Hi, the schools and evening classes that run our robotics course keep asking for something learners can build themselves: a small desktop robot arm kit with a gripper, on its own board with a grid. You command a point on the grid, the arm picks up a piece there and sets it down somewhere else. Plan on 400 kits a year. It's a cheap product, so cost matters a lot. Kits get built, crashed, taken apart and built again every term, so it has to go together with hand tools and no soldering, and a broken piece must be replaceable on its own.

It should carry 50 g, in pieces up to 40 mm wide, and reach the board anywhere in a quarter circle from 100 to 220 mm out from the base's axis. Setting down within 5 mm of the commanded point is good enough. The board has to fit a 330 mm square on a school desk; the arm may swing outside it and the electronics may lie beside it. Keep everything under 1 kg without the adapter, and it mustn't tip over with the arm stretched out and loaded, whichever way it points. It runs indoors from the 6 V, 10 A adapter we already ship. A teacher needs one switch that stops all motion. Later lessons move the arm to a couple of other places along the same edge of the board, so allow for that.

We have our own workshop with printers, a router, a laser cutter, a small mill and lathe and a folding press. Moulders, casters, a board assembler and the usual catalogue suppliers are a phone call away.

The designer's answer:

## What the quarter circle and 50 g ask for

Three joints (base, shoulder, elbow) put the gripper at any point in the quarter circle. The shoulder axis stands 71 mm above the board: 18 for the servo's horn, 3 for the turret floor, 50 to the axis. The upper arm is 120 mm and the elbow is 154 mm from the tips with the jaws closed, 141 mm with them fully open.

With the upper arm level, the tips reach the board at 120 + √(141² − 71²) = 242 mm with open jaws. With the elbow folded to its 135° limit they come in to about 80 mm.

Load cases:

- **Work:** arm level, 50 g in the jaws. Shoulder: payload 0.05 × 9.81 × 0.27 = 0.13 N·m, forearm and gripper 0.068 × 9.81 × 0.18 = 0.12, upper arm with elbow servo 0.10 × 9.81 × 0.08 = 0.08. Total 0.33 N·m.
- **Crash:** a learner drives the arm into something and the servos stall.
- **Tipping:** the same 0.33 N·m, over the nearest edge.

## Where the arm stands and what drives it

| Choice | Taken | Rejected | Why |
|---|---|---|---|
| Base position | near a corner, 26 and 21 mm from the edges | middle of the board | 220 mm each way from the middle needs a 440 mm board; the limit is 330 |
| Shoulder drive | two servos, 0.72 N·m rated | one servo and a plain pivot | one is rated 0.36 against 0.33, with only 0.03 left for acceleration |
| Elbow drive | servo at the elbow | servo in the turret with a push rod | the rod saves 0.055 × 9.81 × 0.11 = 0.06 N·m, but adds a crank and two pivots with play |
| Jaws | parallelogram | fingers on one pivot each | a 56 mm finger opened 20 mm leans 21°; tan 21° = 0.38 exceeds friction of 0.3, so the piece squeezes out |
| Plates | laser-cut sheet | moulded parts | 12 acrylic plate shapes would need 12 tools for 400 kits |

## A board that is also the ballast

Two 293 × 282 × 3 mm MDF decks stand 30 mm apart on four posts. The base servo hangs 27.5 mm below the top face, which leaves 5.5 mm above the lower deck.

The nearest line of feet is 15 mm from the base axis. The decks hold down with 0.37 kg × 9.81 × 0.135 m = 0.49 N·m, and the rest of the robot adds 0.45 × 9.81 × 0.015 = 0.07. Against 0.33 that leaves 0.23 N·m. A single deck would leave nothing.

The upper deck carries three equal servo cut-outs at grid X = 0, 70 and 150 for the later lessons. Its engraved grid has 10 mm squares, so half a square is the allowed placing error.

Left open, the two spare cut-outs would make holes of 41.5 × 21 mm in the first row of squares. An MDF insert closes each: it is cut 0.06 mm larger than the cut-out to grip there, is pushed in from above, rests with its lips on two ledges, lies flush and carries the grid on. A finger between the decks pushes it out when the arm moves there.

Under the base servo's ears a 62 × 60 mm plate of 2 mm aluminium lies against the deck's underside. The ears' four screws hold it, and it moves with the servo.

## Turret, upper arm and forearm

The shoulder servos face each other on two cheeks, bodies outside. Each drives one upper-arm plate; the plates are 50 mm apart and tied by standoffs. At stall a plate takes 1.08 N·m. Through its slots that is 1,080 × 15 / 4,000 = 4 MPa, low for acrylic.

The elbow servo drives the near forearm side. The far side turns on an M4 screw in a flanged ball bearing, so the forearm is held at both ends. A 2 mm spacer sets the gap and meets the bearing on its inner ring only.

This arrangement puts the gripper's centre 10.5 mm to one side of the base axis, which the control software must correct.

## A gripper without rattle

A micro servo turns a toothed crank that meshes 1:1 with a second one, 25 mm away. Each crank and an idler link carry a finger. Over 60° of crank the jaws open to 48 mm.

The palm plugs into an end plate caught between the forearm sides. Its toes touch the sides while its root stands 0.2 mm off the end plate. Tightening one screw springs the plate forward with about 20 N and takes up the play.

At each of the seven pivots a plate turns on a flanged brass bush, 3.96 mm in a reamed 4 mm hole. The nuts clamp the bush, so they can be tightened fully without locking the joint.

## Torque, axis by axis

| Axis | Needed | Rated | Stall |
|---|---|---|---|
| Base | 0.007 kg·m² × 30 rad/s² = 0.2 N·m | 0.36 | 1.08 |
| Shoulder | 0.33 N·m | 0.72 | 2.16 |
| Elbow | 0.05 × 9.81 × 0.149 + 0.068 × 9.81 × 0.06 = 0.11 N·m | 0.36 | 1.08 |
| Gripper | 0.49 N weight / (2 × 0.3) = 0.82 N per jaw | 0.06 N·m gives 0.06 / (2 × 0.028) = 1.07 N | 0.18 at 4.8 V, 0.22 at 6 V |

Rated torque is taken as a third of stall. The base servo's own bearings carry the tilting moment; a slewing ring would be stiffer but is one more bought part in a cheap kit.

## Materials and processes

| Pieces | Material | Process | What it asks of the shape |
|---|---|---|---|
| Two decks, two inserts | MDF, 3 mm | laser; upper deck and inserts engraved, their ledges and lips routed | flat; grid 0.3 deep, ledges 1.5 |
| Plate under the base servo | aluminium, 2 mm | routed | flat; open on one side, to slip round the servo |
| Turret, arm and gripper plates (15 per kit) | acrylic, 3 mm | laser; bearing seat and bush holes reamed, the tabs that carry the gripper milled | tabs, T-slots, rounded loaded corners |
| Controller board | FR4 | etched and assembled outside | arrives soldered |
| Posts, link standoffs | aluminium, nylon | bought | M4 and M3 |
| Servos, horns, bearing, bushes, screws, feet | – | bought | standard faces |

The acrylic sheet is bought to 3 ± 0.15 mm. The cheeks' slots allow for that with 0.3 mm of play. The gripper can't have that much, and slots cut to one measured sheet would make the forearm sides, end plate and palm spares only as a set. Their tabs are therefore milled from one side to 2.8 mm, just under the thinnest sheet's 3 − 0.15 = 2.85, and every slot for them is 2.85 mm wide.

## Leads, supply and the stop

Five three-wire leads run outside the arm, each with an inline connector, so a servo can be changed without rewiring. A slack bow on the table pays out as the base turns.

All servos stalled draw 4 × 2 + 0.8 = 8.8 A, within the adapter's 10 A. Each lead has its own resettable fuse. A latching switch cuts the servo supply only, and motion resumes only after a separate start button.

## Building it and taking it apart

1. Fit posts and feet to the lower deck, bolt the base servo and its plate to the upper deck, push the inserts into the spare cut-outs, and screw that deck down.
2. Build each cheek with its servo and upper-arm plate, add the elbow servo and the forearm's horn side, then join the two halves with standoffs.
3. Fit the turret floor, with its disc horn, from below while its screws can be reached.
4. Build the gripper on the palm, with the end plate's milled side toward the elbow, slide it into the forearm, close the axle side and only then tighten the palm's screw.
5. Lower the arm onto the base spline and drive one centre screw from above.
6. Plug in and tie the leads, then calibrate on the grid.

With the leads unplugged and the bundle's tie cut, that centre screw also releases the whole arm for service.

## Against the brief

| Target | Verdict |
|---|---|
| 400 a year | not shown: no moulds or dies, but the machine hours per kit, times 400, must be set against the workshop's |
| Cheap | not costed; bought parts and work must be priced before release |
| Hand tools, no soldering, single spares | met: screws, plugs, ties, stick-on feet, a bearing, washers and inserts pushed in; the forearm sides, end plate and palm are single spares too, since their milled tabs fit whatever the sheet measures |
| Crashed and rebuilt every term | not shown: the deck has nothing in hand in a stall until the plate under the base servo is enlarged, the gripper's stresses in a stall are to be worked out, and the pushed fits and nylon threads tried by repeated building |
| 50 g | joints met; grip to be tested, since bare acrylic jaws hold 2 × 0.3 × 1.07 = 0.64 N against 0.49 |
| 40 mm pieces | met: 48 mm |
| 100 to 220 mm at the board | met: 80 to 242 mm; flush inserts close the two spare cut-outs in the first row of squares |
| Within 5 mm | missed for pieces that land tilted (a 40 mm cube moved from 100 to 220 mm lands 88 − 45 = 43° askew and falls flat 20 − 28 × cos (45° + 43°) = 19 mm off); otherwise to be tested |
| 330 mm square | met: 293 × 282 |
| Under 1 kg | met as drawn: 880 g, estimated; springs, the larger plate under the base servo and any wrist must fit within the other 120 g |
| No tipping | met at rest, 0.23 N·m spare; hard stops can lift the far feet, so moves must be ramped, below 0.23 / 0.007 = 33 rad/s² |
| 6 V, 10 A | met: 8.8 A |
| One stop switch | met for the drives; missed for the arm, which has no brakes and may sink; balance springs, still to be sized, must hold it still both with 50 g and empty (0.33 and 0.33 − 0.13 = 0.20 N·m at the shoulder) |
| Other places on the edge | met: two |

Trade-offs to watch:

- One degree of lean in the base servo's bearings lowers the stretched tips by 270 × sin 1° = 5 mm. One degree of play about its shaft moves them as far sideways, the whole placing allowance, so both must be measured under load before release.
- The far corner of the marked 200 mm square is 283 mm out, beyond reach.
- Without a wrist the gripper's slope follows the distance, from upright at 80 mm to nearly 30° at 242 mm (with a 40 mm piece, links of 120 and 146 mm and the shoulder 71 mm up give 88° at 100 mm and 45° at 220), so a piece moved in or out lands tilted. Does the buyer accept that, or want a wrist at the cost of longer links, with tipping reckoned anew, and a sixth servo that stalls within the adapter's last 10 − 8.8 = 1.2 A?
- Both shoulder servos stalled against the board would put an estimated 50 MPa on bare MDF at the base servo's ears, and MDF breaks at about 30 MPa. The software must therefore refuse points below the board, and the aluminium plate under these ears spreads the load over about 60 mm of deck, where the engraved lines leave 2.7 mm: 6 × 2,160 / (60 × 2.7²) = 30 MPa. That leaves nothing in hand, so the deck may still crack in such a stall: the plate must be enlarged before release, and the stall is to be tested.

The model that follows has no wrist, balance springs or larger plate under the base servo yet. Next:

1. Get the answer on the wrist; release waits for it.
2. Size the springs for the arm that follows from it and try the stop, loaded and empty; release waits for that too.
3. Enlarge the plate under the base servo and test the deck in a stall, also before release.

design.py (build123d, millimetres) builds the pieces and their assembly, and ends with product, the parts list, where each made piece names the folder of its shop programs. Its other words: bodies: what moves as one, the first standing still; joins: how the copies of a body hold; joints: a tree, each at 0 in the pose drawn; holds_by: the pair that keeps a setting, or hand, or load; loops: pins that close a linkage; couples: gears, screws, belts and cables; cables: drawn only; order: each copy with the way it comes from, and how far; show: about six seconds of the product at work; beside: lies by the product; in_place: wound, tied or threaded where it sits; carries: the load of its use; yearly: how many are made in a year; spec: the ratings, loads, sizes and flows of such a product; drives: what moves each axis; tools: tool points with their payload. Part 1 of 2:

FILE: design.py
import math

from build123d import *


# ---- Sheet and joints
T = 3  # every MDF and acrylic plate: decks, black arm
PLAY = 0.3  # of a cheek's tab in its slot; the acrylic is bought to 3 +-0.15
TAB_T, TAB_RUN = 2.8, 0.3  # the tabs that carry the gripper are milled to this from one side, whatever the sheet measures; the cutter runs a little past their roots
SNUG_T, SNUG_L = 0.05, 0.15  # play across and along these tabs
LEAD_IN, BLEND_R, EDGE_R = 0.5, 1.5, 0.8  # chamfer on a tab's corners; radii in loaded inside corners and on the gripper's outer ones
RELIEF_R = 0.6  # keeps cracks from starting at the palm's tabs and in nut pockets
M2_HOLE, M3_HOLE, M4_HOLE = 2.3, 3.4, 4.3
CLOSE_HOLE = 3.1  # locates an M3 screw: at horns, servo ears and pivots
T_CHANNEL, T_DEPTH = 3.2, 8  # T-slot for an M3 x 10 screw
T_NUT_W, T_NUT_H, T_NUT_AT = 5.7, 2.7, 3.5  # its pocket for an ISO 4032 nut

# ---- Standard hobby servo (MG996R class); z = 0 is the ears' seat, +x the lead's end
SERVO_L, SERVO_W, SERVO_UP, SERVO_DOWN = 40.4, 20, 10, 27.5
SERVO_AXIS = 10.1  # shaft from the lead's end
SERVO_MID = SERVO_AXIS - SERVO_L / 2
EARS_L, EAR_T, EAR_HOLE = 54.5, 2.5, 4.4
EAR_PITCH = (49.5, 10)
EAR_WASHER_D, EAR_WASHER_L = 7, 2.5  # a shoulder washer in the ear's hole centres the servo on its screw
SERVO_WINDOW, WINDOW_R = (41.5, 21), 0.8  # leaves room to tilt the servo in
COLLAR_D, COLLAR_H = 13, 1.6
SPLINE_D, SPLINE_TEETH, SPLINE_TOP = 5.9, 25, 15.4  # the 25T servo spline
OUTPUT_FOOT = 6
CASE_SCREW_PITCH, CASE_SCREW_SUNK, CASE_NOTCH_R = (36, 15.5), 1.4, 1.9
LID_BEVEL = (3.5, 0.8)  # length and depth, at the lead's end of the bottom lid
BOOT_L, BOOT_Z, LEAD_MOUTH = 5, -24, (4, 4, 1.5)
HORN_D, HORN_T, HORN_PCD = 20, 2.5, 14  # the standard 25T disc horn, tapped right through
HORN_FACE, HORN_SEAT, HORN_FOOT = 18, 16.4, 12.2
CENTRE_HOLE = 6.2  # passes the horn's centre screw

# ---- Micro servo (MG90S class), in the same coordinates
MICRO_L, MICRO_W, MICRO_UP, MICRO_DOWN = 22.8, 12.2, 6.8, 18.5
MICRO_AXIS = 6.1
MICRO_MID = MICRO_AXIS - MICRO_L / 2
MICRO_EARS_L, MICRO_EAR_PITCH, MICRO_EAR_HOLE = 32.3, 27.8, 2.1
MICRO_WINDOW = (MICRO_W + 0.2, MICRO_L + 0.2)  # locates the case, and so sets the gears' mesh
MICRO_LIFT = 1.6  # it stands on an M2 nut under each ear
MICRO_SCREW_PITCH, MICRO_SCREW_SUNK = (19.4, 9), 0.8
MICRO_COLLAR_D, MICRO_COLLAR_TOP = 11.6, 10.8
MICRO_SPLINE_D, MICRO_TEETH, MICRO_SPLINE_TOP = 4.8, 21, 13.8  # the 21T micro spline
MICRO_HORN_FACE, MICRO_HORN_T, MICRO_HORN_PITCH = 14.6, 1.5, 13  # two of its holes are opened for M2 screws
MICRO_LEAD_Z = -16

# ---- Platform
DECK_X, DECK_Y = 293, 282
POST_INSET, POST_HALF, POST_AF = 6, 15, 8
FOOT_D, FOOT_H, FOOT_ASIDE = 10, 5, 10  # a foot lies on each edge beside each post, so that the platform tips only about its rim
GRID_ORIGIN = (26, 21)
GRID_PITCH, GRID_SIZE = 10, 240
GRID_LINES = GRID_SIZE // GRID_PITCH + 1
LINE_W, LINE_DEPTH = 0.45, 0.3
FIELD, FIELD_LINE_W = 200, 0.75  # two heavier lines mark off this square of the grid
STATIONS = (0, 70, 150)  # grid X of the shaft in each servo cut-out
DECK_EAR_HOLE = 4
EAR_PLATE, EAR_PLATE_T, EAR_PLATE_EDGE = (62, 60), 2, -9.5  # spreads the base servo's load under the deck; its open edge, measured from the shaft, clears the corner post
LIP, LIP_R, LIP_T = (24, 27), 2, 1.5  # an insert's lips lie on ledges beside the servo's window, where no ear rests
INSERT_PRESS = 0.06  # an insert's length and width over the window's: a light press fit
ARROWS = (((151, 10), 0), ((11, 160), 90))  # tail and heading of the axis arrows
ARROW_L, ARROW_W = 10, 9
DECK_TOP = FOOT_H + T + 2 * POST_HALF + T
POSTS = [(x, y) for y in (POST_INSET, DECK_Y - POST_INSET) for x in (POST_INSET, DECK_X - POST_INSET)]
FEET = [foot for x, y in POSTS for foot in ((x + math.copysign(FOOT_ASIDE, DECK_X / 2 - x), y), (x, y + math.copysign(FOOT_ASIDE, DECK_Y / 2 - y)))]

# ---- Upper arm
LINK_W, SLOT_W, SLOT_PITCH = 30, 4.5, 20
UPPER_L, UPPER_END, UPPER_GAP = 120, 142, 50
UPPER_SLOT = (13, 84)
UPPER_POSTS = (28, 68)
CORNER_R = 3.5
LINK_POST_AF, STUD_L, STUD_SOCKET = 5.5, 6, 8
BEARING_BORE, BEARING_D, BEARING_W, FLANGE_D, FLANGE_T = 4, 16, 5, 18, 1  # F634ZZ
INNER_RING_D = 7.6
SEAT_D, SEAT_CHAMFER = BEARING_D - 0.05, 0.3  # a light press fit; flange and axle keep the bearing in place

# ---- Turret
TURRET_D, FLOOR_W, CHEEK_H = 60, 106, 70
SHOULDER_H = 50  # above the floor
CHEEK_Y = UPPER_GAP / 2 + T + HORN_FACE  # inner face
CHEEK_TAB, CHEEK_TAB_PITCH = 10, 34
SPARE_PITCH = (37, 33)

# ---- Forearm; y is measured from the turret's middle, away from the elbow servo
FORE_END, FORE_POST, FORE_GAP = 66, 33.5, 35
FORE_POST_PARTS = (20, 15)
FORE_SLOT = (14, 56)
FORE_NEAR = -UPPER_GAP / 2 + HORN_FACE + T  # inner face of the horn side
FORE_FAR = FORE_NEAR + FORE_GAP
FORE_MID = FORE_NEAR + FORE_GAP / 2
SPACER_L = FORE_FAR - (UPPER_GAP / 2 - FLANGE_T + BEARING_W)
SPACER_BORE, SPACER_D = 4.2, 7  # a spacer fills that gap and touches the inner ring only, so that the axle draws no plate aside
END_X, END_H, END_TAB = 63.5, 22, 15  # front face, height and tab of the end plate
PALM_TAB, PALM_TAB_PITCH = 11, 19
# Two toes of the palm bear on the ends of the forearm's sides, and its root stands off the end plate. Its screw springs the end plate
# onto that root, and so holds both tabs against the front of their slots with about 20 N
PALM_TOE, PALM_DRAW = 2, 0.2

# ---- Gripper; its origin lies on the palm's top, midway between the cranks' pivots
GRIP_X, GRIP_Y = 82, 10.5
PALM_W, PALM_BACK, PALM_SIDE, PALM_FRONT, PALM_NOSE = 44, -13, 6, 20.5, 7
MODULE, TEETH, PRESSURE_ANGLE, BACKLASH, ROOT_FILLET = 2, 12, 20, 0.3, 0.7
PITCH_R = 12.5  # the teeth are shifted outward by 0.3 of a module, and roll on this circle
ROOT_R = PITCH_R - 1.25 * MODULE
DRIVE_TEETH, IDLE_TEETH = (-180, 5), (75, 4)  # first tooth's angle from the arm, and count
CRANK_L, BAR_W, EYE_D, IDLE_HUB_D = 28, 4.6, 7, 9
IDLER_X, IDLER_Y = 16, 5.5
FINGER_L, FINGER_W, FINGER_IN = 28, 5, 4.5  # beyond the idler's pivot; its jaw lies inboard of that pivot
FINGER_TOE = 1  # degrees inward: the tips meet first, and the jaws come parallel as the grip takes up play and flex
STOP_AT, TAIL_TURN = 65, 30  # the idlers' tails meet at this crank angle, with the teeth still in mesh; a tail's turn off its bar's line
TAIL_L = (IDLER_Y - BAR_W / 2) / math.sin(math.radians(STOP_AT - TAIL_TURN))
# At each pivot the lower plate turns on a flanged bush, which screw and nut clamp to the upper one.
# The nuts are tightened while the jaws are held shut
BUSH_HOLE, BUSH_PLAY, BUSH_BORE, BUSH_FLANGE = 4, 0.04, 3.05, 6  # the hole is reamed
WASHER_T, END_PLAY = 0.5, 0.2  # flange of a bush or shoulder washer; a plate's play along its bush
BUSH_L = WASHER_T + T + END_PLAY
IDLER_Z, FINGER_Z, CRANK_Z = (-T - k * (T + WASHER_T) for k in (1, 2, 3))  # undersides of the three layers
CRANK_POST_L = 2 * (T + WASHER_T)  # between the palm and the idle crank's bush

# ---- Leads and controller
WIRE_D, PIN_PITCH, PIN, PIN_L, PIN_TAIL = 1.2, 2.54, 0.64, 6, 3
PLUG_W, PLUG_T, PLUG_L, PLUG_KEY = 7.8, 2.6, 14, 0.7  # the JR servo plug
TIE_W, TIE_T, TIE_HEAD = 4.8, 1.3, (7, 5.4, 7.9)
ARM_TIE_X, ARM_TIE_LOOP, BUNDLE_TIE_LOOP = 20.5, (4.2, 4.6), (8.4, 4.8)
BOARD_X, BOARD_Y, BOARD_T = 86, 100, 1.6  # the controller lies where the bundle ends, beyond the arm's reach
BOARD_INSET, BOARD_HOLE, BOARD_FOOT_H = 6, 4.3, 8
BOARD_HOLES = [(x, y) for y in (BOARD_INSET, BOARD_Y - BOARD_INSET) for x in (BOARD_INSET, BOARD_X - BOARD_INSET)]
HEADER_PITCH, SHROUD_WALL, SHROUD_PLAY, SHROUD_H = 12, 0.9, 0.1, 9
HEADERS = [(14 + HEADER_PITCH * k, 60) for k in range(5)]  # far shoulder, elbow, base, gripper, near shoulder
BOARD_TIE_AT, TIE_SLOT, TIE_SLOT_PITCH = (HEADERS[2][0], 92), (2, 7), BUNDLE_TIE_LOOP[0] + TIE_T  # a tie takes the leads' pull off the plugs
SWITCH_AT, SWITCH_BODY, SWITCH_PIN_PITCH, SWITCH_PIN_HOLE, SWITCH_TILT = (72, 31), (15, 21, 14), 7, 2.2, 10
LANE = 4.3  # between leads that lie side by side

# ---- Pose and travel
BASE, SHOULDER, ELBOW, CRANK = 67.5, 61, -46.5, 28
BASE_RANGE, SHOULDER_RANGE, ELBOW_RANGE, CRANK_RANGE = (-45, 135), (0, 180), (-135, 45), (-3, 57)  # the tips touch at -1; the rest of the way builds the grip

MIN_Z = (Align.CENTER, Align.CENTER, Align.MIN)
MAX_Z = (Align.CENTER, Align.CENTER, Align.MAX)


def polar(radius, angle):
    return radius * math.cos(math.radians(angle)), radius * math.sin(math.radians(angle))


# ======== Cut-outs that several plates share


def servo_cutout(hole):
    """Window and ear holes of a standard servo: shaft at the origin, lead toward +x."""
    with BuildSketch(mode=Mode.PRIVATE) as cutout:
        with Locations((SERVO_MID, 0)):
            RectangleRounded(*SERVO_WINDOW, WINDOW_R)
            with GridLocations(*EAR_PITCH, 2, 2):
                Circle(hole / 2)
    return cutout.sketch


def horn_holes():
    """The disc horn's four screw holes and the way to its centre screw."""
    with BuildSketch(mode=Mode.PRIVATE) as holes:
        Circle(CENTRE_HOLE / 2)
        with PolarLocations(HORN_PCD / 2, 4):
            Circle(CLOSE_HOLE / 2)
    return holes.sketch


def t_slot():
    """Opens at the origin and runs along +x."""
    with BuildSketch(mode=Mode.PRIVATE) as slot:
        Rectangle(T_DEPTH, T_CHANNEL, align=(Align.MIN, Align.CENTER))
        with Locations((T_NUT_AT, 0)):
            Rectangle(T_NUT_H, T_NUT_W, align=(Align.MIN, Align.CENTER))
        with Locations((T_NUT_AT + RELIEF_R, 0)):
            with GridLocations(0, T_NUT_W, 1, 2):
                Circle(RELIEF_R)
    return slot.sketch


def tab(width):
    """Stands out from the origin toward -x, through one sheet."""
    with BuildSketch(mode=Mode.PRIVATE) as tongue:
        Rectangle(T, width, align=(Align.MAX, Align.CENTER))
        chamfer(tongue.vertices().group_by(Axis.X)[0], LEAD_IN)
    return tongue.sketch


def on_circle(sketch, centre, d):
    """The corners of a sketch where other edges meet that circle."""
    return [v for v in sketch.vertices() if abs((Vector(v) - Vector(centre)).length - d / 2) < 1e-3]


def link_blank(end, slot, posts, round_end=False):
    """A side plate of either link: round about its joint, with two long slots and holes for standoffs."""
    with BuildSketch(mode=Mode.PRIVATE) as blank:
        Rectangle(end, LINK_W, align=(Align.MIN, Align.CENTER))
        if round_end:
            with Locations((end, 0)):
                Circle(LINK_W / 2)
        else:
            fillet(blank.vertices().group_by(Axis.X)[-1], CORNER_R)
        Circle(LINK_W / 2)
        with Locations(*[(sum(slot) / 2, side * SLOT_PITCH / 2) for side in (-1, 1)]):
            SlotOverall(slot[1] - slot[0], SLOT_W, mode=Mode.SUBTRACT)
        with Locations(*[(x, 0) for x in posts]):
            Circle(M3_HOLE / 2, mode=Mode.SUBTRACT)
    return blank.sketch


def arrow_face(tail, heading, grown):
    """One of the arrows that give the grid's directions."""
    neck, stem = ARROW_L / 2, ARROW_W / 5
    with BuildSketch(mode=Mode.PRIVATE) as arrow:
        with Locations(Location(tail, heading)):
            Polygon((0, -stem), (neck, -stem), (neck, -ARROW_W / 2), (ARROW_L, 0), (neck, ARROW_W / 2), (neck, stem), (0, stem), align=None)
        if grown:
            offset(amount=grown, kind=Kind.INTERSECTION)
    return arrow.sketch


def field_face(width):
    """The two far edges of the marked square, as one line of that width."""
    start, inner, outer = -width / 2, FIELD - width / 2, FIELD + width / 2
    with BuildSketch(mode=Mode.PRIVATE) as line:
        with Locations(GRID_ORIGIN):
            Polygon((inner, start), (outer, start), (outer, outer), (start, outer), (start, inner), (inner, inner), align=None)
    return line.sketch


def gear_sector(first, count):
    """Involute teeth on their root circle, each flank drawn as two arcs."""
    base_r, tip_r = MODULE * TEETH / 2 * math.cos(math.radians(PRESSURE_ANGLE)), PITCH_R + MODULE

    def roll(r):
        a = math.acos(base_r / r)
        return math.degrees(math.tan(a) - a)

    def flank(r, side):
        return polar(r, side * (90 / TEETH - math.degrees(BACKLASH / 4 / PITCH_R) + roll(PITCH_R) - roll(max(r, base_r))))

    with BuildSketch(mode=Mode.PRIVATE) as tooth:
        with BuildLine():
            for side in (-1, 1):
                Line((0, 0), flank(base_r, side))
                for low, high in ((base_r, PITCH_R), (PITCH_R, tip_r)):
                    ThreePointArc(flank(low, side), flank((low + high) / 2, side), flank(high, side))
            Line(flank(tip_r, -1), flank(tip_r, 1))
        make_face()
    pitch = 360 / TEETH
    with BuildSketch(mode=Mode.PRIVATE) as sector:
        with BuildLine():
            rim = CenterArc((0, 0), ROOT_R, first - pitch, (count + 1) * pitch)
            Polyline(rim @ 0, (0, 0), rim @ 1)
        make_face()
        with PolarLocations(0, count, first, count * pitch):
            add(tooth.sketch)
        fillet(ShapeList(on_circle(sector, (0, 0), 2 * ROOT_R)).sort_by_distance(polar(ROOT_R, first + (count - 1) * pitch / 2))[:2 * count], ROOT_FILLET)
    return sector.sketch


# ======== Made pieces


def make_lower_deck():
    with BuildPart() as deck:
        with BuildSketch():
            Rectangle(DECK_X, DECK_Y, align=Align.MIN)
            with Locations(*POSTS):
                Circle(M4_HOLE / 2, mode=Mode.SUBTRACT)
        extrude(amount=T)
    return deck.part


def make_upper_deck():
    with BuildPart() as deck:
        with BuildSketch():
            Rectangle(DECK_X, DECK_Y, align=Align.MIN)
            with Locations(*POSTS):
                Circle(M4_HOLE / 2, mode=Mode.SUBTRACT)
            with Locations(*[(GRID_ORIGIN[0] + x, GRID_ORIGIN[1]) for x in STATIONS]):
                add(servo_cutout(DECK_EAR_HOLE), rotation=180, mode=Mode.SUBTRACT)
        extrude(amount=T)
        with Locations((GRID_ORIGIN[0] + GRID_SIZE / 2, GRID_ORIGIN[1] + GRID_SIZE / 2, T)):  # the scale that the gripper's place is read by
            with GridLocations(0, GRID_PITCH, 1, GRID_LINES):
                Box(GRID_SIZE + LINE_W, LINE_W, LINE_DEPTH, align=MAX_Z, mode=Mode.SUBTRACT)
            with GridLocations(GRID_PITCH, 0, GRID_LINES, 1):
                Box(LINE_W, GRID_SIZE + LINE_W, LINE_DEPTH, align=MAX_Z, mode=Mode.SUBTRACT)
        with BuildSketch(Plane.XY.offset(T)):
            add(field_face(FIELD_LINE_W))
            for arrow in ARROWS:
                add(arrow_face(*arrow, LINE_W / 2))
                add(arrow_face(*arrow, -LINE_W / 2), mode=Mode.SUBTRACT)
        extrude(amount=-LINE_DEPTH, mode=Mode.SUBTRACT)
        with BuildSketch(Plane.XY.offset(T)):  # ledges for the inserts
            with Locations(*[(GRID_ORIGIN[0] + x - SERVO_MID, GRID_ORIGIN[1]) for x in STATIONS]):
                RectangleRounded(*LIP, LIP_R)
        extrude(amount=-LIP_T, mode=Mode.SUBTRACT)
    return deck.part


def make_deck_insert():
    """Closes a spare servo cut-out and carries the grid on; its origin lies in the window's middle."""
    with BuildPart() as insert:
        with BuildSketch():
            RectangleRounded(SERVO_WINDOW[0] + INSERT_PRESS, SERVO_WINDOW[1] + INSERT_PRESS, WINDOW_R + INSERT_PRESS / 2)
        extrude(amount=T)
        with BuildSketch(Plane.XY.offset(T)):
            RectangleRounded(LIP[0] - PLAY, LIP[1] - PLAY, LIP_R)
        extrude(amount=-LIP_T)
        with Locations((SERVO_MID + GRID_PITCH, -LINE_W / 2, T)):
            with GridLocations(GRID_PITCH, 0, 5, 1):
                Box(LINE_W, LIP[1], LINE_DEPTH, align=(Align.CENTER, Align.MIN, Align.MAX), mode=Mode.SUBTRACT)
        with Locations((0, 0, T), (0, GRID_PITCH, T)):
            Box(SERVO_WINDOW[0] + 1, LINE_W, LINE_DEPTH, align=MAX_Z, mode=Mode.SUBTRACT)
    return insert.part


def make_ear_plate():
    """Its origin lies under the base servo's shaft."""
    with BuildPart() as plate:
        with BuildSketch():
            with Locations((-SERVO_MID, EAR_PLATE_EDGE)):
                RectangleRounded(*EAR_PLATE, CORNER_R, align=(Align.CENTER, Align.MIN))
            add(servo_cutout(M3_HOLE), rotation=180, mode=Mode.SUBTRACT)
        extrude(amount=EAR_PLATE_T)
    return plate.part


def make_turret_floor():
    with BuildPart() as floor:
        with BuildSketch():
            RectangleRounded(TURRET_D, FLOOR_W, CORNER_R)
            add(horn_holes(), mode=Mode.SUBTRACT)
            with GridLocations(*SPARE_PITCH, 2, 2):
                Circle(M3_HOLE / 2, mode=Mode.SUBTRACT)
            with GridLocations(0, 2 * CHEEK_Y + T, 1, 2):  # each cheek's screw and tabs
                Circle(M3_HOLE / 2, mode=Mode.SUBTRACT)
                with GridLocations(CHEEK_TAB_PITCH, 0, 2, 1):
                    Rectangle(CHEEK_TAB + PLAY, T + PLAY, mode=Mode.SUBTRACT)
        extrude(amount=T)
    return floor.part


def make_cheek():
    """Its x runs up from the floor."""
    with BuildPart() as cheek:
        with BuildSketch() as outline:
            Rectangle(CHEEK_H, TURRET_D, align=(Align.MIN, Align.CENTER))
            fillet(outline.vertices().group_by(Axis.X)[-1], CORNER_R)
            with GridLocations(0, CHEEK_TAB_PITCH, 1, 2):
                add(tab(CHEEK_TAB))
            add(t_slot(), mode=Mode.SUBTRACT)
            with Locations((SHOULDER_H, 0)):
                add(servo_cutout(CLOSE_HOLE), mode=Mode.SUBTRACT)
        extrude(amount=T)
    return cheek.part


def make_upper_servo_plate():
    with BuildPart() as plate:
        with BuildSketch():
            add(link_blank(UPPER_END, UPPER_SLOT, UPPER_POSTS))
            add(horn_holes(), mode=Mode.SUBTRACT)
            with Locations((UPPER_L, 0)):
                add(servo_cutout(CLOSE_HOLE), mode=Mode.SUBTRACT)
        extrude(amount=T)
    return plate.part


def make_upper_bearing_plate():
    with BuildPart() as plate:
        with BuildSketch():
            add(link_blank(UPPER_L, UPPER_SLOT, UPPER_POSTS, round_end=True))
            add(horn_holes(), mode=Mode.SUBTRACT)
        extrude(amount=T)
        with Locations((UPPER_L, 0, T)):
            Hole(SEAT_D / 2)  # reamed for the F634ZZ
        chamfer(plate.edges().group_by(Axis.Z)[0].filter_by(GeomType.CIRCLE).filter_by(lambda e: abs(e.radius - SEAT_D / 2) < 0.01), SEAT_CHAMFER)
    return plate.part


def forearm_blank():
    with BuildSketch(mode=Mode.PRIVATE) as blank:
        add(link_blank(FORE_END, FORE_SLOT, [FORE_POST]))
        with Locations((END_X, 0)):
            Rectangle(TAB_T + SNUG_T, END_TAB + SNUG_L, align=(Align.MAX, Align.CENTER), mode=Mode.SUBTRACT)
    return blank.sketch


def make_forearm_horn_side():
    with BuildPart() as side:
        with BuildSketch():
            add(forearm_blank())
            add(horn_holes(), mode=Mode.SUBTRACT)
        extrude(amount=T)
    return side.part


def make_forearm_axle_side():
    with BuildPart() as side:
        with BuildSketch():
            add(forearm_blank())
            Circle(M4_HOLE / 2, mode=Mode.SUBTRACT)
        extrude(amount=T)
    return side.part


def make_end_plate():
    with BuildPart() as plate:
        with BuildSketch():
            Rectangle(FORE_GAP, END_H)
            with PolarLocations(FORE_GAP / 2, 2):
                add(tab(END_TAB), rotation=180)
            Circle(M3_HOLE / 2, mode=Mode.SUBTRACT)  # the palm's screw
            with Locations((0, (T - TAB_T) / 2)):  # the palm's tabs are milled on their undersides
                with GridLocations(PALM_TAB_PITCH, 0, 2, 1):
                    Rectangle(PALM_TAB + SNUG_L, TAB_T + SNUG_T, mode=Mode.SUBTRACT)
        extrude(amount=T)
        with PolarLocations(FORE_GAP / 2 - TAB_RUN, 2):  # its own tabs are milled on the back, so that the front still sets the palm's place
            Box(2 * T, END_H, T - TAB_T, align=(Align.MIN, Align.CENTER, Align.MIN), mode=Mode.SUBTRACT)
    return plate.part


def make_palm():
    root, toe, mid = END_X + PALM_DRAW - GRIP_X, FORE_END - GRIP_X, FORE_MID - GRIP_Y
    near, far = mid - PALM_W / 2, mid + PALM_W / 2
    neck, toes = FORE_GAP / 2 - PLAY, FORE_GAP / 2 + PALM_TOE
    shoulder = ((root, neck), (toe, neck), (toe, toes - LEAD_IN), (toe + LEAD_IN, toes), (PALM_BACK, toes), (PALM_BACK, PALM_W / 2))
    with BuildPart() as palm:
        with BuildSketch() as outline:
            Polygon(*[(x, mid - y) for x, y in shoulder], (PALM_SIDE, near), (PALM_FRONT, -PALM_NOSE), (PALM_FRONT, PALM_NOSE), (PALM_SIDE, far),
                    *[(x, mid + y) for x, y in reversed(shoulder)], align=None)
            fillet(outline.vertices().filter_by_position(Axis.X, PALM_BACK - 1, PALM_FRONT + 1), EDGE_R)
            with Locations((root, mid)):
                with GridLocations(0, PALM_TAB_PITCH, 1, 2):
                    add(tab(PALM_TAB))
                    with GridLocations(0, PALM_TAB + 2 * RELIEF_R, 1, 2):
                        Circle(RELIEF_R, mode=Mode.SUBTRACT)
            with Locations((root - PALM_DRAW, mid)):
                add(t_slot(), mode=Mode.SUBTRACT)
            with Locations((0, PITCH_R + MICRO_MID)):  # the micro servo's window and screws
                RectangleRounded(*MICRO_WINDOW, WINDOW_R, mode=Mode.SUBTRACT)
                with GridLocations(0, MICRO_EAR_PITCH, 1, 2):
                    Circle(M2_HOLE / 2, mode=Mode.SUBTRACT)
            with Locations((0, -PITCH_R), (IDLER_X, -IDLER_Y), (IDLER_X, IDLER_Y)):
                Circle(CLOSE_HOLE / 2, mode=Mode.SUBTRACT)
        extrude(amount=T)
        with Locations((root + TAB_RUN, mid)):  # the tabs' undersides
            Box(2 * T, PALM_W, T - TAB_T, align=(Align.MAX, Align.CENTER, Align.MIN), mode=Mode.SUBTRACT)
    return palm.part


def crank_arm(hub_d):
    """A bar from its hub to the finger's eye, blended into both."""
    with BuildSketch(mode=Mode.PRIVATE) as arm:
        Rectangle(CRANK_L, BAR_W, align=(Align.MIN, Align.CENTER))
        Circle(hub_d / 2)
        with Locations((CRANK_L, 0)):
            Circle(EYE_D / 2)
        fillet([v for v in arm.vertices() if abs(abs(v.Y) - BAR_W / 2) < 1e-3], BLEND_R)
    return arm.sketch


def make_drive_crank():
    with BuildPart() as crank:
        with BuildSketch():
            add(crank_arm(2 * ROOT_R))
            add(gear_sector(*DRIVE_TEETH))
            Circle(M4_HOLE / 2, mode=Mode.SUBTRACT)  # round the horn's centre screw
            with GridLocations(MICRO_HORN_PITCH, 0, 2, 1):
                Circle(M2_HOLE / 2, mode=Mode.SUBTRACT)
        extrude(amount=T)
        with Locations((CRANK_L, 0, T)):
            Hole(BUSH_HOLE / 2)
    return crank.part


def make_idle_crank():
    with BuildPart() as crank:
        with BuildSketch():
            add(crank_arm(2 * ROOT_R))
            add(gear_sector(*IDLE_TEETH))
            Rectangle(CRANK_L, ROOT_R, align=(Align.CENTER, Align.MAX), mode=Mode.SUBTRACT)  # outboard, only a small hub is left
            add(crank_arm(IDLE_HUB_D))
        extrude(amount=T)
        with Locations((0, 0, T), (CRANK_L, 0, T)):
            Hole(BUSH_HOLE / 2)
    return crank.part


def make_idler_link():
    """Its pivot on the palm is its origin; the other link is the same piece turned over."""
    with BuildPart() as link:
        with BuildSketch():
            add(crank_arm(EYE_D))
            SlotCenterPoint(polar(TAIL_L / 2, 180 - TAIL_TURN), (0, 0), BAR_W)  # the stop
            with Locations((CRANK_L, 0)):
                Circle(CLOSE_HOLE / 2, mode=Mode.SUBTRACT)
        extrude(amount=T)
        with Locations((0, 0, T)):
            Hole(BUSH_HOLE / 2)
    return link.part


def make_finger():
    """The idler's pivot is its origin and its jaw faces -y; the other finger is the same piece turned over."""
    heel = (-IDLER_X, PITCH_R - IDLER_Y)
    with BuildPart() as finger:
        with BuildSketch() as outline:
            SlotCenterPoint((heel[0] / 2, heel[1] / 2), (0, 0), BAR_W)
            with Locations(Location(polar(FINGER_IN, -90 - FINGER_TOE), -FINGER_TOE)):
                Rectangle(FINGER_L, FINGER_W, align=Align.MIN)
            Circle(FINGER_IN)
            with Locations(heel):
                Circle(EYE_D / 2)
            eyes = on_circle(outline, heel, EYE_D) + on_circle(outline, (0, 0), 2 * FINGER_IN)
            fillet([v for v in eyes if v.Y > -FINGER_IN / 2 and min(abs(v.Y), abs(v.Y - heel[1])) > 1e-3], BLEND_R)
            fillet(outline.vertices().sort_by(Axis.X)[-2:], EDGE_R)
            with Locations(heel):
                Circle(CLOSE_HOLE / 2, mode=Mode.SUBTRACT)
        extrude(amount=T)
        with Locations((0, 0, T)):
            Hole(BUSH_HOLE / 2)
    return finger.part


def make_controller_board():
    with BuildPart() as board:
        with BuildSketch():
            Rectangle(BOARD_X, BOARD_Y, align=Align.MIN)
            with Locations(*BOARD_HOLES):
                Circle(BOARD_HOLE / 2, mode=Mode.SUBTRACT)
            with Locations(*HEADERS):
                with GridLocations(PIN_PITCH, 0, 3, 1):
                    Circle(0.5, mode=Mode.SUBTRACT)
            with Locations(SWITCH_AT):
                with GridLocations(0, SWITCH_PIN_PITCH, 1, 2):
                    Circle(SWITCH_PIN_HOLE / 2, mode=Mode.SUBTRACT)
            with Locations(BOARD_TIE_AT):
                with GridLocations(TIE_SLOT_PITCH, 0, 2, 1):
                    SlotOverall(TIE_SLOT[1], TIE_SLOT[0], rotation=90, mode=Mode.SUBTRACT)
        extrude(amount=BOARD_T)
    return board.part


# ======== Bought pieces


def serration(d, teeth):
    """A servo spline's section."""
    with BuildSketch(mode=Mode.PRIVATE) as section:
        Polygon(*[polar(d / 2 - 0.25 * (k % 2), 180 * k / teeth) for k in range(2 * teeth)], align=None)
    return section.sketch


def seam(z, middle, length, width):
    """The groove where two shells of a servo's case meet."""
    with BuildPart(mode=Mode.PRIVATE) as groove:
        with Locations((middle, 0, z)):
            Box(length + 1, width + 1, 0.25)
            Box(length - 0.5, width - 0.5, 0.25, mode=Mode.SUBTRACT)
    return groove.part


def make_servo_case():
    with BuildPart() as case:
        with BuildSketch(Plane.XY.offset(-SERVO_DOWN)):
            with Locations((SERVO_MID, 0)):
                RectangleRounded(SERVO_L, SERVO_W, 1)
        extrude(amount=SERVO_DOWN + SERVO_UP)
        chamfer(case.edges().group_by(Axis.Z)[-1], 0.6)
        for z in (-1.5, 7 - SERVO_DOWN):
            add(seam(z, SERVO_MID, SERVO_L, SERVO_W), mode=Mode.SUBTRACT)
        with BuildSketch():
            with Locations((SERVO_MID, 0)):
                RectangleRounded(EARS_L, SERVO_W - 1, 1.5)
                with GridLocations(*EAR_PITCH, 2, 2):
                    Circle(EAR_HOLE / 2, mode=Mode.SUBTRACT)
                with GridLocations(EARS_L, EAR_PITCH[1], 2, 2):
                    Rectangle(3, 2.4, mode=Mode.SUBTRACT)
        extrude(amount=EAR_T)
        with BuildSketch(Plane.XZ):  # the ears' gussets
            with Locations((SERVO_MID, EAR_T)):
                Trapezoid(EARS_L - 1, 2, 17, align=(Align.CENTER, Align.MIN))
        extrude(amount=0.7, both=True)
        with BuildSketch(Plane.XY.offset(SERVO_UP)):
            Circle(COLLAR_D / 2)
            with Locations((-8, 0)):
                Circle(5)
        extrude(amount=COLLAR_H)
        with Locations((0, 0, OUTPUT_FOOT)):
            Cylinder(SPLINE_D / 2 + 0.05, SERVO_UP, align=MIN_Z, mode=Mode.SUBTRACT)
        with Locations((SERVO_MID, 0, -SERVO_DOWN)):
            with GridLocations(*CASE_SCREW_PITCH, 2, 2):
                Cylinder(1, 26, align=MIN_Z, mode=Mode.SUBTRACT)
            Cylinder(0.9, 0.4, align=MIN_Z, mode=Mode.SUBTRACT)  # gate mark
        with BuildSketch(Plane.XY.offset(-SERVO_DOWN)):  # the screws' heads lie in open corners
            with Locations((SERVO_MID, 0)):
                with GridLocations(SERVO_L, SERVO_W, 2, 2):
                    RectangleRounded(SERVO_L - CASE_SCREW_PITCH[0] + 2 * CASE_NOTCH_R, SERVO_W - CASE_SCREW_PITCH[1] + 2 * CASE_NOTCH_R, CASE_NOTCH_R)
        extrude(amount=CASE_SCREW_SUNK, mode=Mode.SUBTRACT)
        with BuildSketch(Plane.XZ):
            with Locations((SERVO_AXIS, -SERVO_DOWN)):
                Polygon((-LID_BEVEL[0], 0), (0, 0), (0, LID_BEVEL[1]), align=None)
        extrude(amount=SERVO_W / 2, both=True, mode=Mode.SUBTRACT)
        with Locations((SERVO_AXIS, 0, BOOT_Z)):
            Box(*LEAD_MOUTH, mode=Mode.SUBTRACT)
    return case.part


def make_servo_output(d=SPLINE_D, teeth=SPLINE_TEETH, collar=SERVO_UP + COLLAR_H, top=SPLINE_TOP, screw=3):
    with BuildPart() as output:
        with Locations((0, 0, OUTPUT_FOOT)):
            Cylinder(d / 2, collar - OUTPUT_FOOT, align=MIN_Z)
        with BuildSketch(Plane.XY.offset(collar)):
            add(serration(d, teeth))
        extrude(amount=top - collar)
        with Locations((0, 0, top)):
            Hole(screw / 2, top - OUTPUT_FOOT - 1)
    return output.part


def make_servo_boot():
    with BuildPart() as boot:
        with BuildSketch(Plane.YZ.offset(SERVO_AXIS)):
            with Locations((0, BOOT_Z)):
                RectangleRounded(7.5, 5, 0.6)
        extrude(amount=1)
        with BuildSketch(Plane.YZ.offset(SERVO_AXIS + 1)):
            with Locations((0, BOOT_Z)):
                RectangleRounded(6.4, 3.8, 0.6)
        extrude(amount=BOOT_L - 1, taper=4)
        with BuildSketch(Plane.YZ.offset(SERVO_AXIS)):
            with Locations((0, BOOT_Z)):
                Rectangle(*LEAD_MOUTH[1:])
        extrude(amount=BOOT_L, mode=Mode.SUBTRACT)
    return boot.part


def make_disc_horn():
    with BuildPart() as horn:
        with Locations((0, 0, HORN_FACE)):
            Cylinder(HORN_D / 2, HORN_T, align=MAX_Z)
        chamfer(horn.edges().filter_by(GeomType.CIRCLE), 0.3)
        with Locations((0, 0, HORN_FACE)):
            Cylinder(4.5, HORN_FACE - HORN_FOOT, align=MAX_Z)
            CounterBoreHole(1.6, 3, HORN_FACE - HORN_SEAT)
            with PolarLocations(HORN_PCD / 2, 4):
                Hole(1.5)  # M3
        with BuildSketch(Plane.XY.offset(HORN_FOOT)):
            add(serration(SPLINE_D + 0.04, SPLINE_TEETH))
        extrude(amount=SPLINE_TOP - HORN_FOOT, mode=Mode.SUBTRACT)
    return horn.part


def make_micro_case():
    with BuildPart() as case:
        with BuildSketch(Plane.XY.offset(-MICRO_DOWN)):
            with Locations((MICRO_MID, 0)):
                RectangleRounded(MICRO_L, MICRO_W, 0.8)
        extrude(amount=MICRO_DOWN + MICRO_UP)
        for z in (-2.5, 1.5 - MICRO_DOWN):
            add(seam(z, MICRO_MID, MICRO_L, MICRO_W), mode=Mode.SUBTRACT)
        with BuildSketch():
            with Locations((MICRO_MID, 0)):
                RectangleRounded(MICRO_EARS_L, MICRO_W, 1)
                with GridLocations(MICRO_EAR_PITCH, 0, 2, 1):
                    Circle(MICRO_EAR_HOLE / 2, mode=Mode.SUBTRACT)
                with GridLocations(MICRO_EARS_L, 0, 2, 1):
                    Rectangle(3, 1.2, mode=Mode.SUBTRACT)
        extrude(amount=EAR_T)
        with BuildSketch(Plane.XY.offset(MICRO_UP)):
            Circle(MICRO_COLLAR_D / 2)
            with Locations((-6, 0)):
                Circle(2.8)
        extrude(amount=MICRO_COLLAR_TOP - MICRO_UP)
        with Locations((0, 0, OUTPUT_FOOT)):
            Cylinder(MICRO_SPLINE_D / 2 + 0.05, MICRO_UP, align=MIN_Z, mode=Mode.SUBTRACT)
        with Locations((MICRO_MID, 0, -MICRO_DOWN)):
            with GridLocations(*MICRO_SCREW_PITCH, 2, 2):
                Cylinder(0.6, 20, align=MIN_Z, mode=Mode.SUBTRACT)
                Cylinder(1.15, MICRO_SCREW_SUNK, align=MIN_Z, mode=Mode.SUBTRACT)
        with Locations((MICRO_AXIS, 0, MICRO_LEAD_Z)):
            Box(*LEAD_MOUTH, mode=Mode.SUBTRACT)
    return case.part


def make_micro_horn():
    with BuildPart() as horn:
        with BuildSketch(Plane.XY.offset(MICRO_HORN_FACE)):
            SlotCenterToCenter(MICRO_HORN_PITCH, 5)
            with GridLocations(MICRO_HORN_PITCH, 0, 2, 1):
                Circle(M2_HOLE / 2, mode=Mode.SUBTRACT)
        extrude(amount=-MICRO_HORN_T)
        with Locations((0, 0, MICRO_HORN_FACE)):
            Cylinder(3.5, MICRO_HORN_FACE - MICRO_COLLAR_TOP - 0.4, align=MAX_Z)
            Hole(M2_HOLE / 2)
        with BuildSketch(Plane.XY.offset(MICRO_SPLINE_TOP)):
            add(serration(MICRO_SPLINE_D + 0.04, MICRO_TEETH))
        extrude(amount=-T, mode=Mode.SUBTRACT)
    return horn.part


def make_bearing_outer_ring():
    """The flange's seat is z = 0."""
    with BuildPart() as ring:
        Cylinder(BEARING_D / 2, BEARING_W - FLANGE_T, align=MIN_Z)
        chamfer(ring.edges().group_by(Axis.Z)[-1], 0.3)
        Cylinder(FLANGE_D / 2, FLANGE_T, align=MAX_Z)
        Hole(INNER_RING_D / 2 + 0.1)
        with Locations((0, 0, -FLANGE_T), (0, 0, BEARING_W - FLANGE_T)):
            Cylinder(6.3, 0.7, mode=Mode.SUBTRACT)  # the shields lie below the faces
    return ring.part


def make_ring(bore, outside, height):
    """A spacer, or a bearing's inner ring."""
    with BuildPart() as ring:
        Cylinder(outside / 2, height, align=MIN_Z)
        Hole(bore / 2)
    return ring.part


def make_flanged_bush(bore, outside, flange, length):
    """Pivot bush or shoulder washer: the flange stands on z = 0, and the barrel points down."""
    with BuildPart() as bush:
        Cylinder(outside / 2, length - WASHER_T, align=MAX_Z)
        chamfer(bush.edges().group_by(Axis.Z)[0], 0.15)
        Cylinder(flange / 2, WASHER_T, align=MIN_Z)
        Hole(bore / 2)
    return bush.part


def make_socket_screw(d, length):
    head, key = {3: (5.5, 2.5), 4: (7, 3)}[d]
    with BuildPart() as screw:
        Cylinder(head / 2, d, align=MIN_Z)
        chamfer(screw.edges().group_by(Axis.Z)[-1], 0.09 * d)
        Cylinder(d / 2, length, align=MAX_Z)
        chamfer(screw.edges().group_by(Axis.Z)[0], 0.12 * d)
        with BuildSketch(Plane.XY.offset(d)):
            RegularPolygon(key / 2, 6, major_radius=False)
        extrude(amount=-0.55 * d, mode=Mode.SUBTRACT)
    return screw.part


def make_button_screw(length):
    """ISO 7380, M3."""
    with BuildPart() as screw:
        with BuildSketch(Plane.XZ):
            with BuildLine():
                Polyline((1.15, 1.65), (0, 1.65), (0, -length), (1.15, -length), (1.5, 0.35 - length), (1.5, 0), (2.85, 0), (2.85, 0.25))
                RadiusArc((2.85, 0.25), (1.15, 1.65), -3.2)
            make_face()
        revolve(axis=Axis.Z)
        with BuildSketch(Plane.XY.offset(1.65)):
            RegularPolygon(0.98, 6, major_radius=False)
        extrude(amount=-1, mode=Mode.SUBTRACT)
    return screw.part


def make_pan_screw(d, length, head, height):
    with BuildPart() as screw:
        Cylinder(head / 2, height, align=MIN_Z)
        fillet(screw.edges().group_by(Axis.Z)[-1], 0.55 * height)
        Cylinder(d / 2, length, align=MAX_Z)
        chamfer(screw.edges().group_by(Axis.Z)[0], 0.12 * d)
        with BuildSketch(Plane.XY.offset(height)):
            Rectangle(0.55 * head, 0.14 * head)
            Rectangle(0.14 * head, 0.55 * head)
        extrude(amount=-0.6 * height, mode=Mode.SUBTRACT)
    return screw.part


def hexagon(af, height):
    """Hexagon bar with turned ends; its corners lie along x."""
    with BuildPart(mode=Mode.PRIVATE) as bar:
        Cylinder(0.59 * af, height, align=MIN_Z)
        chamfer(bar.edges().filter_by(GeomType.CIRCLE), 0.08 * af)
        with BuildSketch():
            RegularPolygon(af / 2, 6, major_radius=False)
        extrude(amount=height, mode=Mode.INTERSECT)
    return bar.part


def make_nut(d, af, height, locked_height=0):
    with BuildPart() as nut:
        add(hexagon(af, height))
        if locked_height:  # the collar that holds the nylon ring
            Cylinder(0.47 * af, locked_height, align=MIN_Z)
            fillet(nut.edges().group_by(Axis.Z)[-1], 0.1 * af)
        Hole(d / 2)
    return nut.part


def make_flange_nut():
    """DIN 6923, M3."""
    with BuildPart() as nut:
        Cylinder(4, 1, align=MIN_Z)
        chamfer(nut.edges().group_by(Axis.Z)[-1], 0.4)
        add(hexagon(5.5, 3.7))
        Hole(1.5)
    return nut.part


def make_standoff(d, af, length, stud=0):
    """Tapped through, or tapped at the top with a stud below."""
    with BuildPart() as standoff:
        add(hexagon(af, length))
        if stud:
            Cylinder(d / 2, stud, align=MAX_Z)
            chamfer(standoff.edges().group_by(Axis.Z)[0], 0.1 * d)
        with Locations((0, 0, length)):
            Hole(d / 2, STUD_SOCKET if stud else length)
    return standoff.part


def make_foot():
    with BuildPart() as foot:
        Cone(0.39 * FOOT_D, FOOT_D / 2, FOOT_H, align=MAX_Z)
        fillet(foot.edges().group_by(Axis.Z)[0], 1.5)
    return foot.part


def make_board_foot():
    with BuildPart() as foot:
        Cone(0.42 * FOOT_D, FOOT_D / 2, BOARD_FOOT_H, align=MAX_Z)
        fillet(foot.edges().group_by(Axis.Z)[0], 0.6)
        Cylinder(FOOT_D / 2 - 1, 1.5, align=MAX_Z, mode=Mode.SUBTRACT)
    return foot.part


def make_board_stud():
    """The M4 x 10 stud and its plate, to which the foot is bonded."""
    with BuildPart() as stud:
        Cylinder(2, 10, align=MIN_Z)
        chamfer(stud.edges().group_by(Axis.Z)[-1], 0.4)
        Cylinder(FOOT_D / 2 - 1, 1.5, align=MAX_Z)
    return stud.part


def plug_section(grown=0):
    """The JR servo plug's outline, with its two keying chamfers."""
    with BuildSketch(mode=Mode.PRIVATE) as section:
        Rectangle(PLUG_W + 2 * grown, PLUG_T + 2 * grown)
        chamfer(section.vertices().group_by(Axis.Y)[0], PLUG_KEY)
    return section.sketch


def make_plug(pins=False):
    """Three-way housing; it mates on z = 0, its wires leave along +z, and the signal is at -x."""
    with BuildPart() as plug:
        with BuildSketch():
            add(plug_section())
            if pins:  # grooves between the three ways
                with GridLocations(PIN_PITCH, PLUG_T, 2, 2):
                    Rectangle(0.3, 0.4, mode=Mode.SUBTRACT)
        extrude(amount=PLUG_L)
        with GridLocations(PIN_PITCH, 0, 3, 1):
            if pins:
                Box(PIN, PIN, PIN_L, align=MAX_Z)
            else:
                Box(PIN - 0.03, PIN, PIN_L + 1, align=MIN_Z, mode=Mode.SUBTRACT)  # the contact springs on its pin
            with Locations((0, 0, PLUG_L)):
                Box(1.7, 1.7, 3, align=MAX_Z, mode=Mode.SUBTRACT)
            with Locations((0, PLUG_T / 2, 6)):  # the contacts' latch windows
                Box(1.5, 0.8, 4, mode=Mode.SUBTRACT)
    return plug.part


def make_header_shroud():
    """Takes the JR servo plug one way round only."""
    with BuildPart() as shroud:
        Box(PLUG_W + 2 * SHROUD_WALL, PLUG_T + 2 * SHROUD_WALL, SHROUD_H, align=MIN_Z)
        with BuildSketch(Plane.XY.offset(PIN_PITCH)):
            add(plug_section(SHROUD_PLAY))
        extrude(amount=SHROUD_H, mode=Mode.SUBTRACT)
        chamfer(shroud.faces().sort_by(Axis.Z)[-1].inner_wires()[0].edges(), 0.3)
        with GridLocations(PIN_PITCH, 0, 3, 1):
            Box(PIN, PIN, PIN_PITCH, align=MIN_Z, mode=Mode.SUBTRACT)
    return shroud.part


def make_header_pin():
    with BuildPart() as pin:
        with Locations((0, 0, -PIN_TAIL)):
            Box(PIN, PIN, PIN_TAIL + PIN_PITCH + PIN_L, align=MIN_Z)
    return pin.part


def make_switch_housing():
    width, length, height = SWITCH_BODY
    with BuildPart() as housing:
        Box(width, length, height, align=MIN_Z)
        fillet(housing.edges().filter_by(Axis.Z), 1)
        chamfer(housing.edges().group_by(Axis.Z)[-1], 0.5)
        with Locations((0, 0, height)):
            Box(width - 3.7, length - 4, 6, align=MAX_Z, mode=Mode.SUBTRACT)
        with Locations(Location((0, 0, height - 1), (0, 90, 0))):
            Cylinder(0.65, width - 2.7, mode=Mode.SUBTRACT)
        with GridLocations(0, SWITCH_PIN_PITCH, 1, 2):
            Box(1.8, 0.8, 4, align=MAX_Z)
    return housing.part


def make_switch_rocker():
    """Level, about its pivot on x."""
    width, reach = SWITCH_BODY[0] - 4, SWITCH_BODY[1] / 2 - 2.2
    with BuildPart() as rocker:
        with BuildSketch(Plane.YZ):
            Circle(reach)
            Polygon((-reach, -2), (reach, -2), (reach, 2.8), (0, 1.3), (-reach, 2.8), align=None, mode=Mode.INTERSECT)
        extrude(amount=width / 2, both=True)
        Cylinder(0.6, width + 1.1, rotation=(0, 90, 0))
    return rocker.part


def make_cable_tie(width, height):
    """Drawn tight round a bundle of that section, which runs along z; the tail is cut off."""
    with BuildPart() as tie:
        with Locations((width / 2 + 1, height / 2 + TIE_HEAD[1] / 2)):
            Box(*TIE_HEAD)
        fillet(tie.edges(), 1)
        with BuildSketch():
            RectangleRounded(width + 2 * TIE_T, height + 2 * TIE_T, TIE_T + 0.5)
            RectangleRounded(width, height, 0.5, mode=Mode.SUBTRACT)
        extrude(amount=TIE_W / 2, both=True)
        with Locations((width / 2 + TIE_T / 2, height / 2 + TIE_HEAD[1])):
            Box(2 * TIE_T, TIE_W + 0.6, 1, mode=Mode.SUBTRACT)  # the tail's slot
    return tie.part


# ======== Where things stand


def seat(origin, z_dir, x_dir=(1, 0, 0)):
    return Location(Plane(origin, x_dir, z_dir))


FAR, NEAR = (0, 1, 0), (0, -1, 0)
FLIP, HALF_TURN = Rot(180, 0, 0), Rot(0, 0, 180)
TURRET = Pos(*GRID_ORIGIN, DECK_TOP + HORN_FACE + T) * Rot(0, 0, BASE)
UPPER = TURRET * Pos(0, 0, SHOULDER_H) * Rot(0, -SHOULDER, 0)
FORE = UPPER * Pos(UPPER_L, 0, 0) * Rot(0, -ELBOW, 0)
GRIP = FORE * Pos(GRIP_X, GRIP_Y, T / 2)
SIDES = (TURRET, TURRET * HALF_TURN)  # near, far

# Base, near shoulder, far shoulder, elbow
SERVOS = [Pos(*GRID_ORIGIN, DECK_TOP) * HALF_TURN, *[side * seat((0, -CHEEK_Y, SHOULDER_H), FAR, (0, 0, 1)) for side in SIDES],
          UPPER * seat((UPPER_L, -UPPER_GAP / 2, 0), FAR)]
OUTPUTS = [TURRET * Pos(0, 0, -T - HORN_FACE), UPPER * seat((0, -CHEEK_Y, 0), FAR), UPPER * seat((0, CHEEK_Y, 0), NEAR),
           FORE * seat((0, -UPPER_GAP / 2, 0), FAR)]
MICRO = GRIP * seat((0, PITCH_R, EAR_T + MICRO_LIFT), (0, 0, -1), FAR)
MICRO_OUTPUT = GRIP * Pos(0, PITCH_R, EAR_T + MICRO_LIFT) * Rot(0, 0, CRANK) * FLIP


def corners(middle, pitch):
    return [(middle + i * pitch[0] / 2, j * pitch[1] / 2) for i in (1, -1) for j in (-1, 1)]


EARS = corners(SERVO_MID, EAR_PITCH)
DECK_EARS = [SERVOS[0] * Pos(*ear) for ear in EARS]
EARS_NUT_ABOVE = [SERVOS[n] * Pos(*EARS[k]) for n, k in ((1, 0), (1, 3), (2, 0), (2, 3), (3, 1))]  # servo and ear hole
EARS_NUT_BELOW = [SERVOS[3] * Pos(*EARS[2]), *DECK_EARS]
MICRO_EARS = [MICRO * Pos(MICRO_MID + side * MICRO_EAR_PITCH / 2, 0) for side in (1, -1)]
T_SLOTS = [*[side * seat((0, -CHEEK_Y - T / 2, 0), (0, 0, 1), FAR) for side in SIDES], FORE * seat((END_X, FORE_MID, 0), (1, 0, 0), (0, 0, 1))]
UPPER_RIBS = [UPPER * seat((x, -UPPER_GAP / 2, 0), FAR) for x in UPPER_POSTS]
FORE_RIB = FORE * seat((FORE_POST, FORE_NEAR, 0), FAR)
BEARING = UPPER * seat((UPPER_L, UPPER_GAP / 2, 0), FAR)
AXLE = FORE * seat((0, UPPER_GAP / 2 - FLANGE_T, 0), FAR)

# Far side first: pivots of the gripper's two parallelograms
REACH_X, REACH_Y = polar(CRANK_L, CRANK)
HUBS = [GRIP * Pos(0, side * PITCH_R) for side in (1, -1)]

ROOTS = [GRIP * Pos(IDLER_X, side * IDLER_Y) for side in (1, -1)]
KNUCKLES = [root * Pos(REACH_X, side * REACH_Y) for root, side in zip(ROOTS, (1, -1))]
HEELS = [hub * Pos(REACH_X, side * REACH_Y) for hub, side in zip(HUBS, (1, -1))]
PIVOTS = [place * Pos(0, 0, z) for places, z in ((ROOTS, IDLER_Z), (KNUCKLES, FINGER_Z), (HEELS, CRANK_Z)) for place in places]

ARM_TIE = UPPER * seat((ARM_TIE_X, (UPPER_GAP + T) / 2, (SLOT_PITCH + SLOT_W + ARM_TIE_LOOP[1]) / 2), (1, 0, 0), FAR)
BUNDLE_TIE = Pos(47, -117, 14) * Rot(0, 0, 26) * seat((0, 0, 0), FAR, (-1, 0, 0))

# Inline connectors, where the servos' own leads meet their extensions; z points to the servo
GRIP_JOINT = TURRET * Pos(-44, -4.5, 49.5) * Rot(0, 0, 42) * Rot(0, 54, 0) * Rot(0, 0, -90)
ELBOW_JOINT = Pos(29, -75, 23) * Rot(0, 0, 16) * Rot(-77, 0, 0)
TABLE = Pos(64, -154, PLUG_T / 2) * Rot(0, 0, 26)  # three of them lie side by side on the table, behind the bundle's tie
FAR_JOINT, BASE_JOINT, NEAR_JOINT = (TABLE * Pos(lane * LANE, y) * Rot(-90, 0, 0) for lane, y in ((-2, 0), (0, 0), (2, -6)))
CONNECTORS = [GRIP_JOINT, ELBOW_JOINT, FAR_JOINT, BASE_JOINT, NEAR_JOINT]

BOARD = Pos(355, -205, BOARD_FOOT_H) * Rot(0, 0, 90)
BOARD_TIE = BOARD * seat((*BOARD_TIE_AT, (BUNDLE_TIE_LOOP[1] + BOARD_T) / 2), FAR, (-1, 0, 0))
SOCKETS = [BOARD * Pos(*p, BOARD_T + PIN_PITCH) for p in HEADERS]
SWITCH = BOARD * Pos(*SWITCH_AT, BOARD_T)
ROCKER = SWITCH * Pos(0, 0, SWITCH_BODY[2] - 1)

if __name__ == "__main__":
    m3x6, m3x10, m3x12, pivot_screw = make_socket_screw(3, 6), make_socket_screw(3, 10), make_socket_screw(3, 12), make_button_screw(12)
    m3_nut, lock_nut, flange_nut, m4_nut = make_nut(3, 5.5, 2.4), make_nut(3, 5.5, 2.4, 4), make_flange_nut(), make_nut(4, 7, 3.2)
    foot, insert, cheek, idler, finger = make_foot(), make_deck_insert(), make_cheek(), make_idler_link(), make_finger()
    washer, bush = make_flanged_bush(CLOSE_HOLE, EAR_HOLE, EAR_WASHER_D, EAR_WASHER_L), make_flanged_bush(BUSH_BORE, BUSH_HOLE - BUSH_PLAY, BUSH_FLANGE, BUSH_L)
    deck_screw, post, stud_post = make_socket_screw(4, 10), make_standoff(4, POST_AF, POST_HALF), make_standoff(4, POST_AF, POST_HALF, STUD_L)
    rib, stud_rib = make_standoff(3, LINK_POST_AF, UPPER_GAP / 2), make_standoff(3, LINK_POST_AF, UPPER_GAP / 2, STUD_L)
    case, output, boot, horn = make_servo_case(), make_servo_output(), make_servo_boot(), make_disc_horn()
    case_screw, micro_case_screw = make_pan_screw(2, 24, 3.6, CASE_SCREW_SUNK), make_pan_screw(1.2, 19, 2.2, MICRO_SCREW_SUNK)
    m2x6, m2x10, m2_nut = make_pan_screw(2, 6, 4, 1.6), make_pan_screw(2, 10, 4, 1.6), make_nut(2, 4, 1.6)
    plug, pin_plug, header, pin = make_plug(), make_plug(pins=True), make_header_shroud(), make_header_pin()
    board_foot, board_stud = make_board_foot(), make_board_stud()
    assembly = Compound(children=[
        Pos(0, 0, FOOT_H) * make_lower_deck(),  # Lower deck-1
        Pos(0, 0, DECK_TOP - T) * make_upper_deck(),  # Upper deck-1
        *[Pos(GRID_ORIGIN[0] + x - SERVO_MID, GRID_ORIGIN[1], DECK_TOP - T) * insert for x in STATIONS[1:]],  # Deck insert
        Pos(*GRID_ORIGIN, DECK_TOP - T - EAR_PLATE_T) * make_ear_plate(),  # Ear plate-1
        *[Pos(*p, FOOT_H) * foot for p in FEET],  # Foot
        *[Pos(*p, FOOT_H + T) * post for p in POSTS],  # Lower post
        *[Pos(*p, FOOT_H + T + POST_HALF) * stud_post for p in POSTS],  # Upper post
        *[Pos(*p, FOOT_H) * FLIP * deck_screw for p in POSTS],  # Deck screw
        *[Pos(*p, DECK_TOP) * deck_screw for p in POSTS],  # Deck screw
        *[servo * case for servo in SERVOS],  # Servo case
        *[servo * boot for servo in SERVOS],  # Servo boot
        *[servo * Pos(*p, CASE_SCREW_SUNK - SERVO_DOWN) * FLIP * case_screw for servo in SERVOS for p in corners(SERVO_MID, CASE_SCREW_PITCH)],  # Servo case screw
        *[place * output for place in OUTPUTS],  # Servo output
        *[place * horn for place in OUTPUTS],  # Disc horn
        *[place * Pos(0, 0, HORN_SEAT) * m3x6 for place in OUTPUTS],  # Centre screw
        *[place * Pos(side * HORN_PCD / 2, 0, HORN_FACE + T) * m3x6 for place in OUTPUTS for side in (-1, 1)],  # Horn screw
        *[ear * Pos(0, 0, -T) * FLIP * m3x10 for ear in EARS_NUT_ABOVE],  # Ear screw
        EARS_NUT_BELOW[0] * Pos(0, 0, EAR_T + WASHER_T) * m3x10,  # Ear screw-6
        *[ear * Pos(0, 0, EAR_T + WASHER_T) * m3x12 for ear in DECK_EARS],  # Base screw
        *[ear * Pos(0, 0, EAR_T + WASHER_T) * m3_nut for ear in EARS_NUT_ABOVE],  # Ear nut
        EARS_NUT_BELOW[0] * Pos(0, 0, -T) * FLIP * m3_nut,  # Ear nut-6
        *[ear * Pos(0, 0, EAR_T) * washer for ear in (*EARS_NUT_ABOVE, *EARS_NUT_BELOW)],  # Ear washer
        *[ear * Pos(0, 0, -T - EAR_PLATE_T) * FLIP * flange_nut for ear in DECK_EARS],  # Deck nut
        TURRET * Pos(0, 0, -T) * make_turret_floor(),  # Turret floor-1
        *[side * seat((0, -CHEEK_Y - T, 0), FAR, (0, 0, 1)) * cheek for side in SIDES],  # Cheek
        *[slot * Pos(0, 0, -T) * FLIP * m3x10 for slot in T_SLOTS],  # T-slot screw
        *[slot * Pos(0, 0, T_NUT_AT) * m3_nut for slot in T_SLOTS],  # T-slot nut
        UPPER * seat((0, -UPPER_GAP / 2, 0), NEAR) * make_upper_servo_plate(),  # Upper servo plate-1
        UPPER * seat((0, UPPER_GAP / 2, 0), FAR) * make_upper_bearing_plate(),  # Upper bearing plate-1
        *[place * rib for place in UPPER_RIBS],  # Upper standoff
        *[place * Pos(0, 0, UPPER_GAP / 2) * Rot(0, 0, 30) * stud_rib for place in UPPER_RIBS],  # Upper stud standoff
        *[place * Pos(0, 0, -T) * FLIP * m3x10 for place in (*UPPER_RIBS, FORE_RIB)],  # Standoff screw
        *[place * Pos(0, 0, UPPER_GAP + T) * m3x10 for place in UPPER_RIBS],  # Standoff screw
        FORE_RIB * Pos(0, 0, FORE_GAP + T) * m3x10,  # Standoff screw-6
        BEARING * make_bearing_outer_ring(),  # Bearing outer ring-1
        AXLE * make_ring(BEARING_BORE, INNER_RING_D, BEARING_W),  # Bearing inner ring-1
        AXLE * Pos(0, 0, BEARING_W) * make_ring(SPACER_BORE, SPACER_D, SPACER_L),  # Axle spacer-1
        AXLE * Pos(0, 0, BEARING_W + SPACER_L + T) * make_socket_screw(4, 16),  # Elbow axle-1
        AXLE * FLIP * make_nut(4, 7, 3.2, 5),  # Axle nut-1
        FORE * seat((0, FORE_NEAR, 0), NEAR) * make_forearm_horn_side(),  # Forearm horn side-1
        FORE * seat((0, FORE_FAR, 0), FAR) * make_forearm_axle_side(),  # Forearm axle side-1
        FORE_RIB * make_standoff(3, LINK_POST_AF, FORE_POST_PARTS[0]),  # Forearm standoff-1
        FORE_RIB * Pos(0, 0, FORE_POST_PARTS[0]) * Rot(0, 0, 30) * make_standoff(3, LINK_POST_AF, FORE_POST_PARTS[1], STUD_L),  # Forearm stud standoff-1
        FORE * seat((END_X - T, FORE_MID, 0), (1, 0, 0), FAR) * make_end_plate(),  # End plate-1
        GRIP * Pos(0, 0, -T) * make_palm(),  # Palm-1
        MICRO * make_micro_case(),  # Micro servo case-1
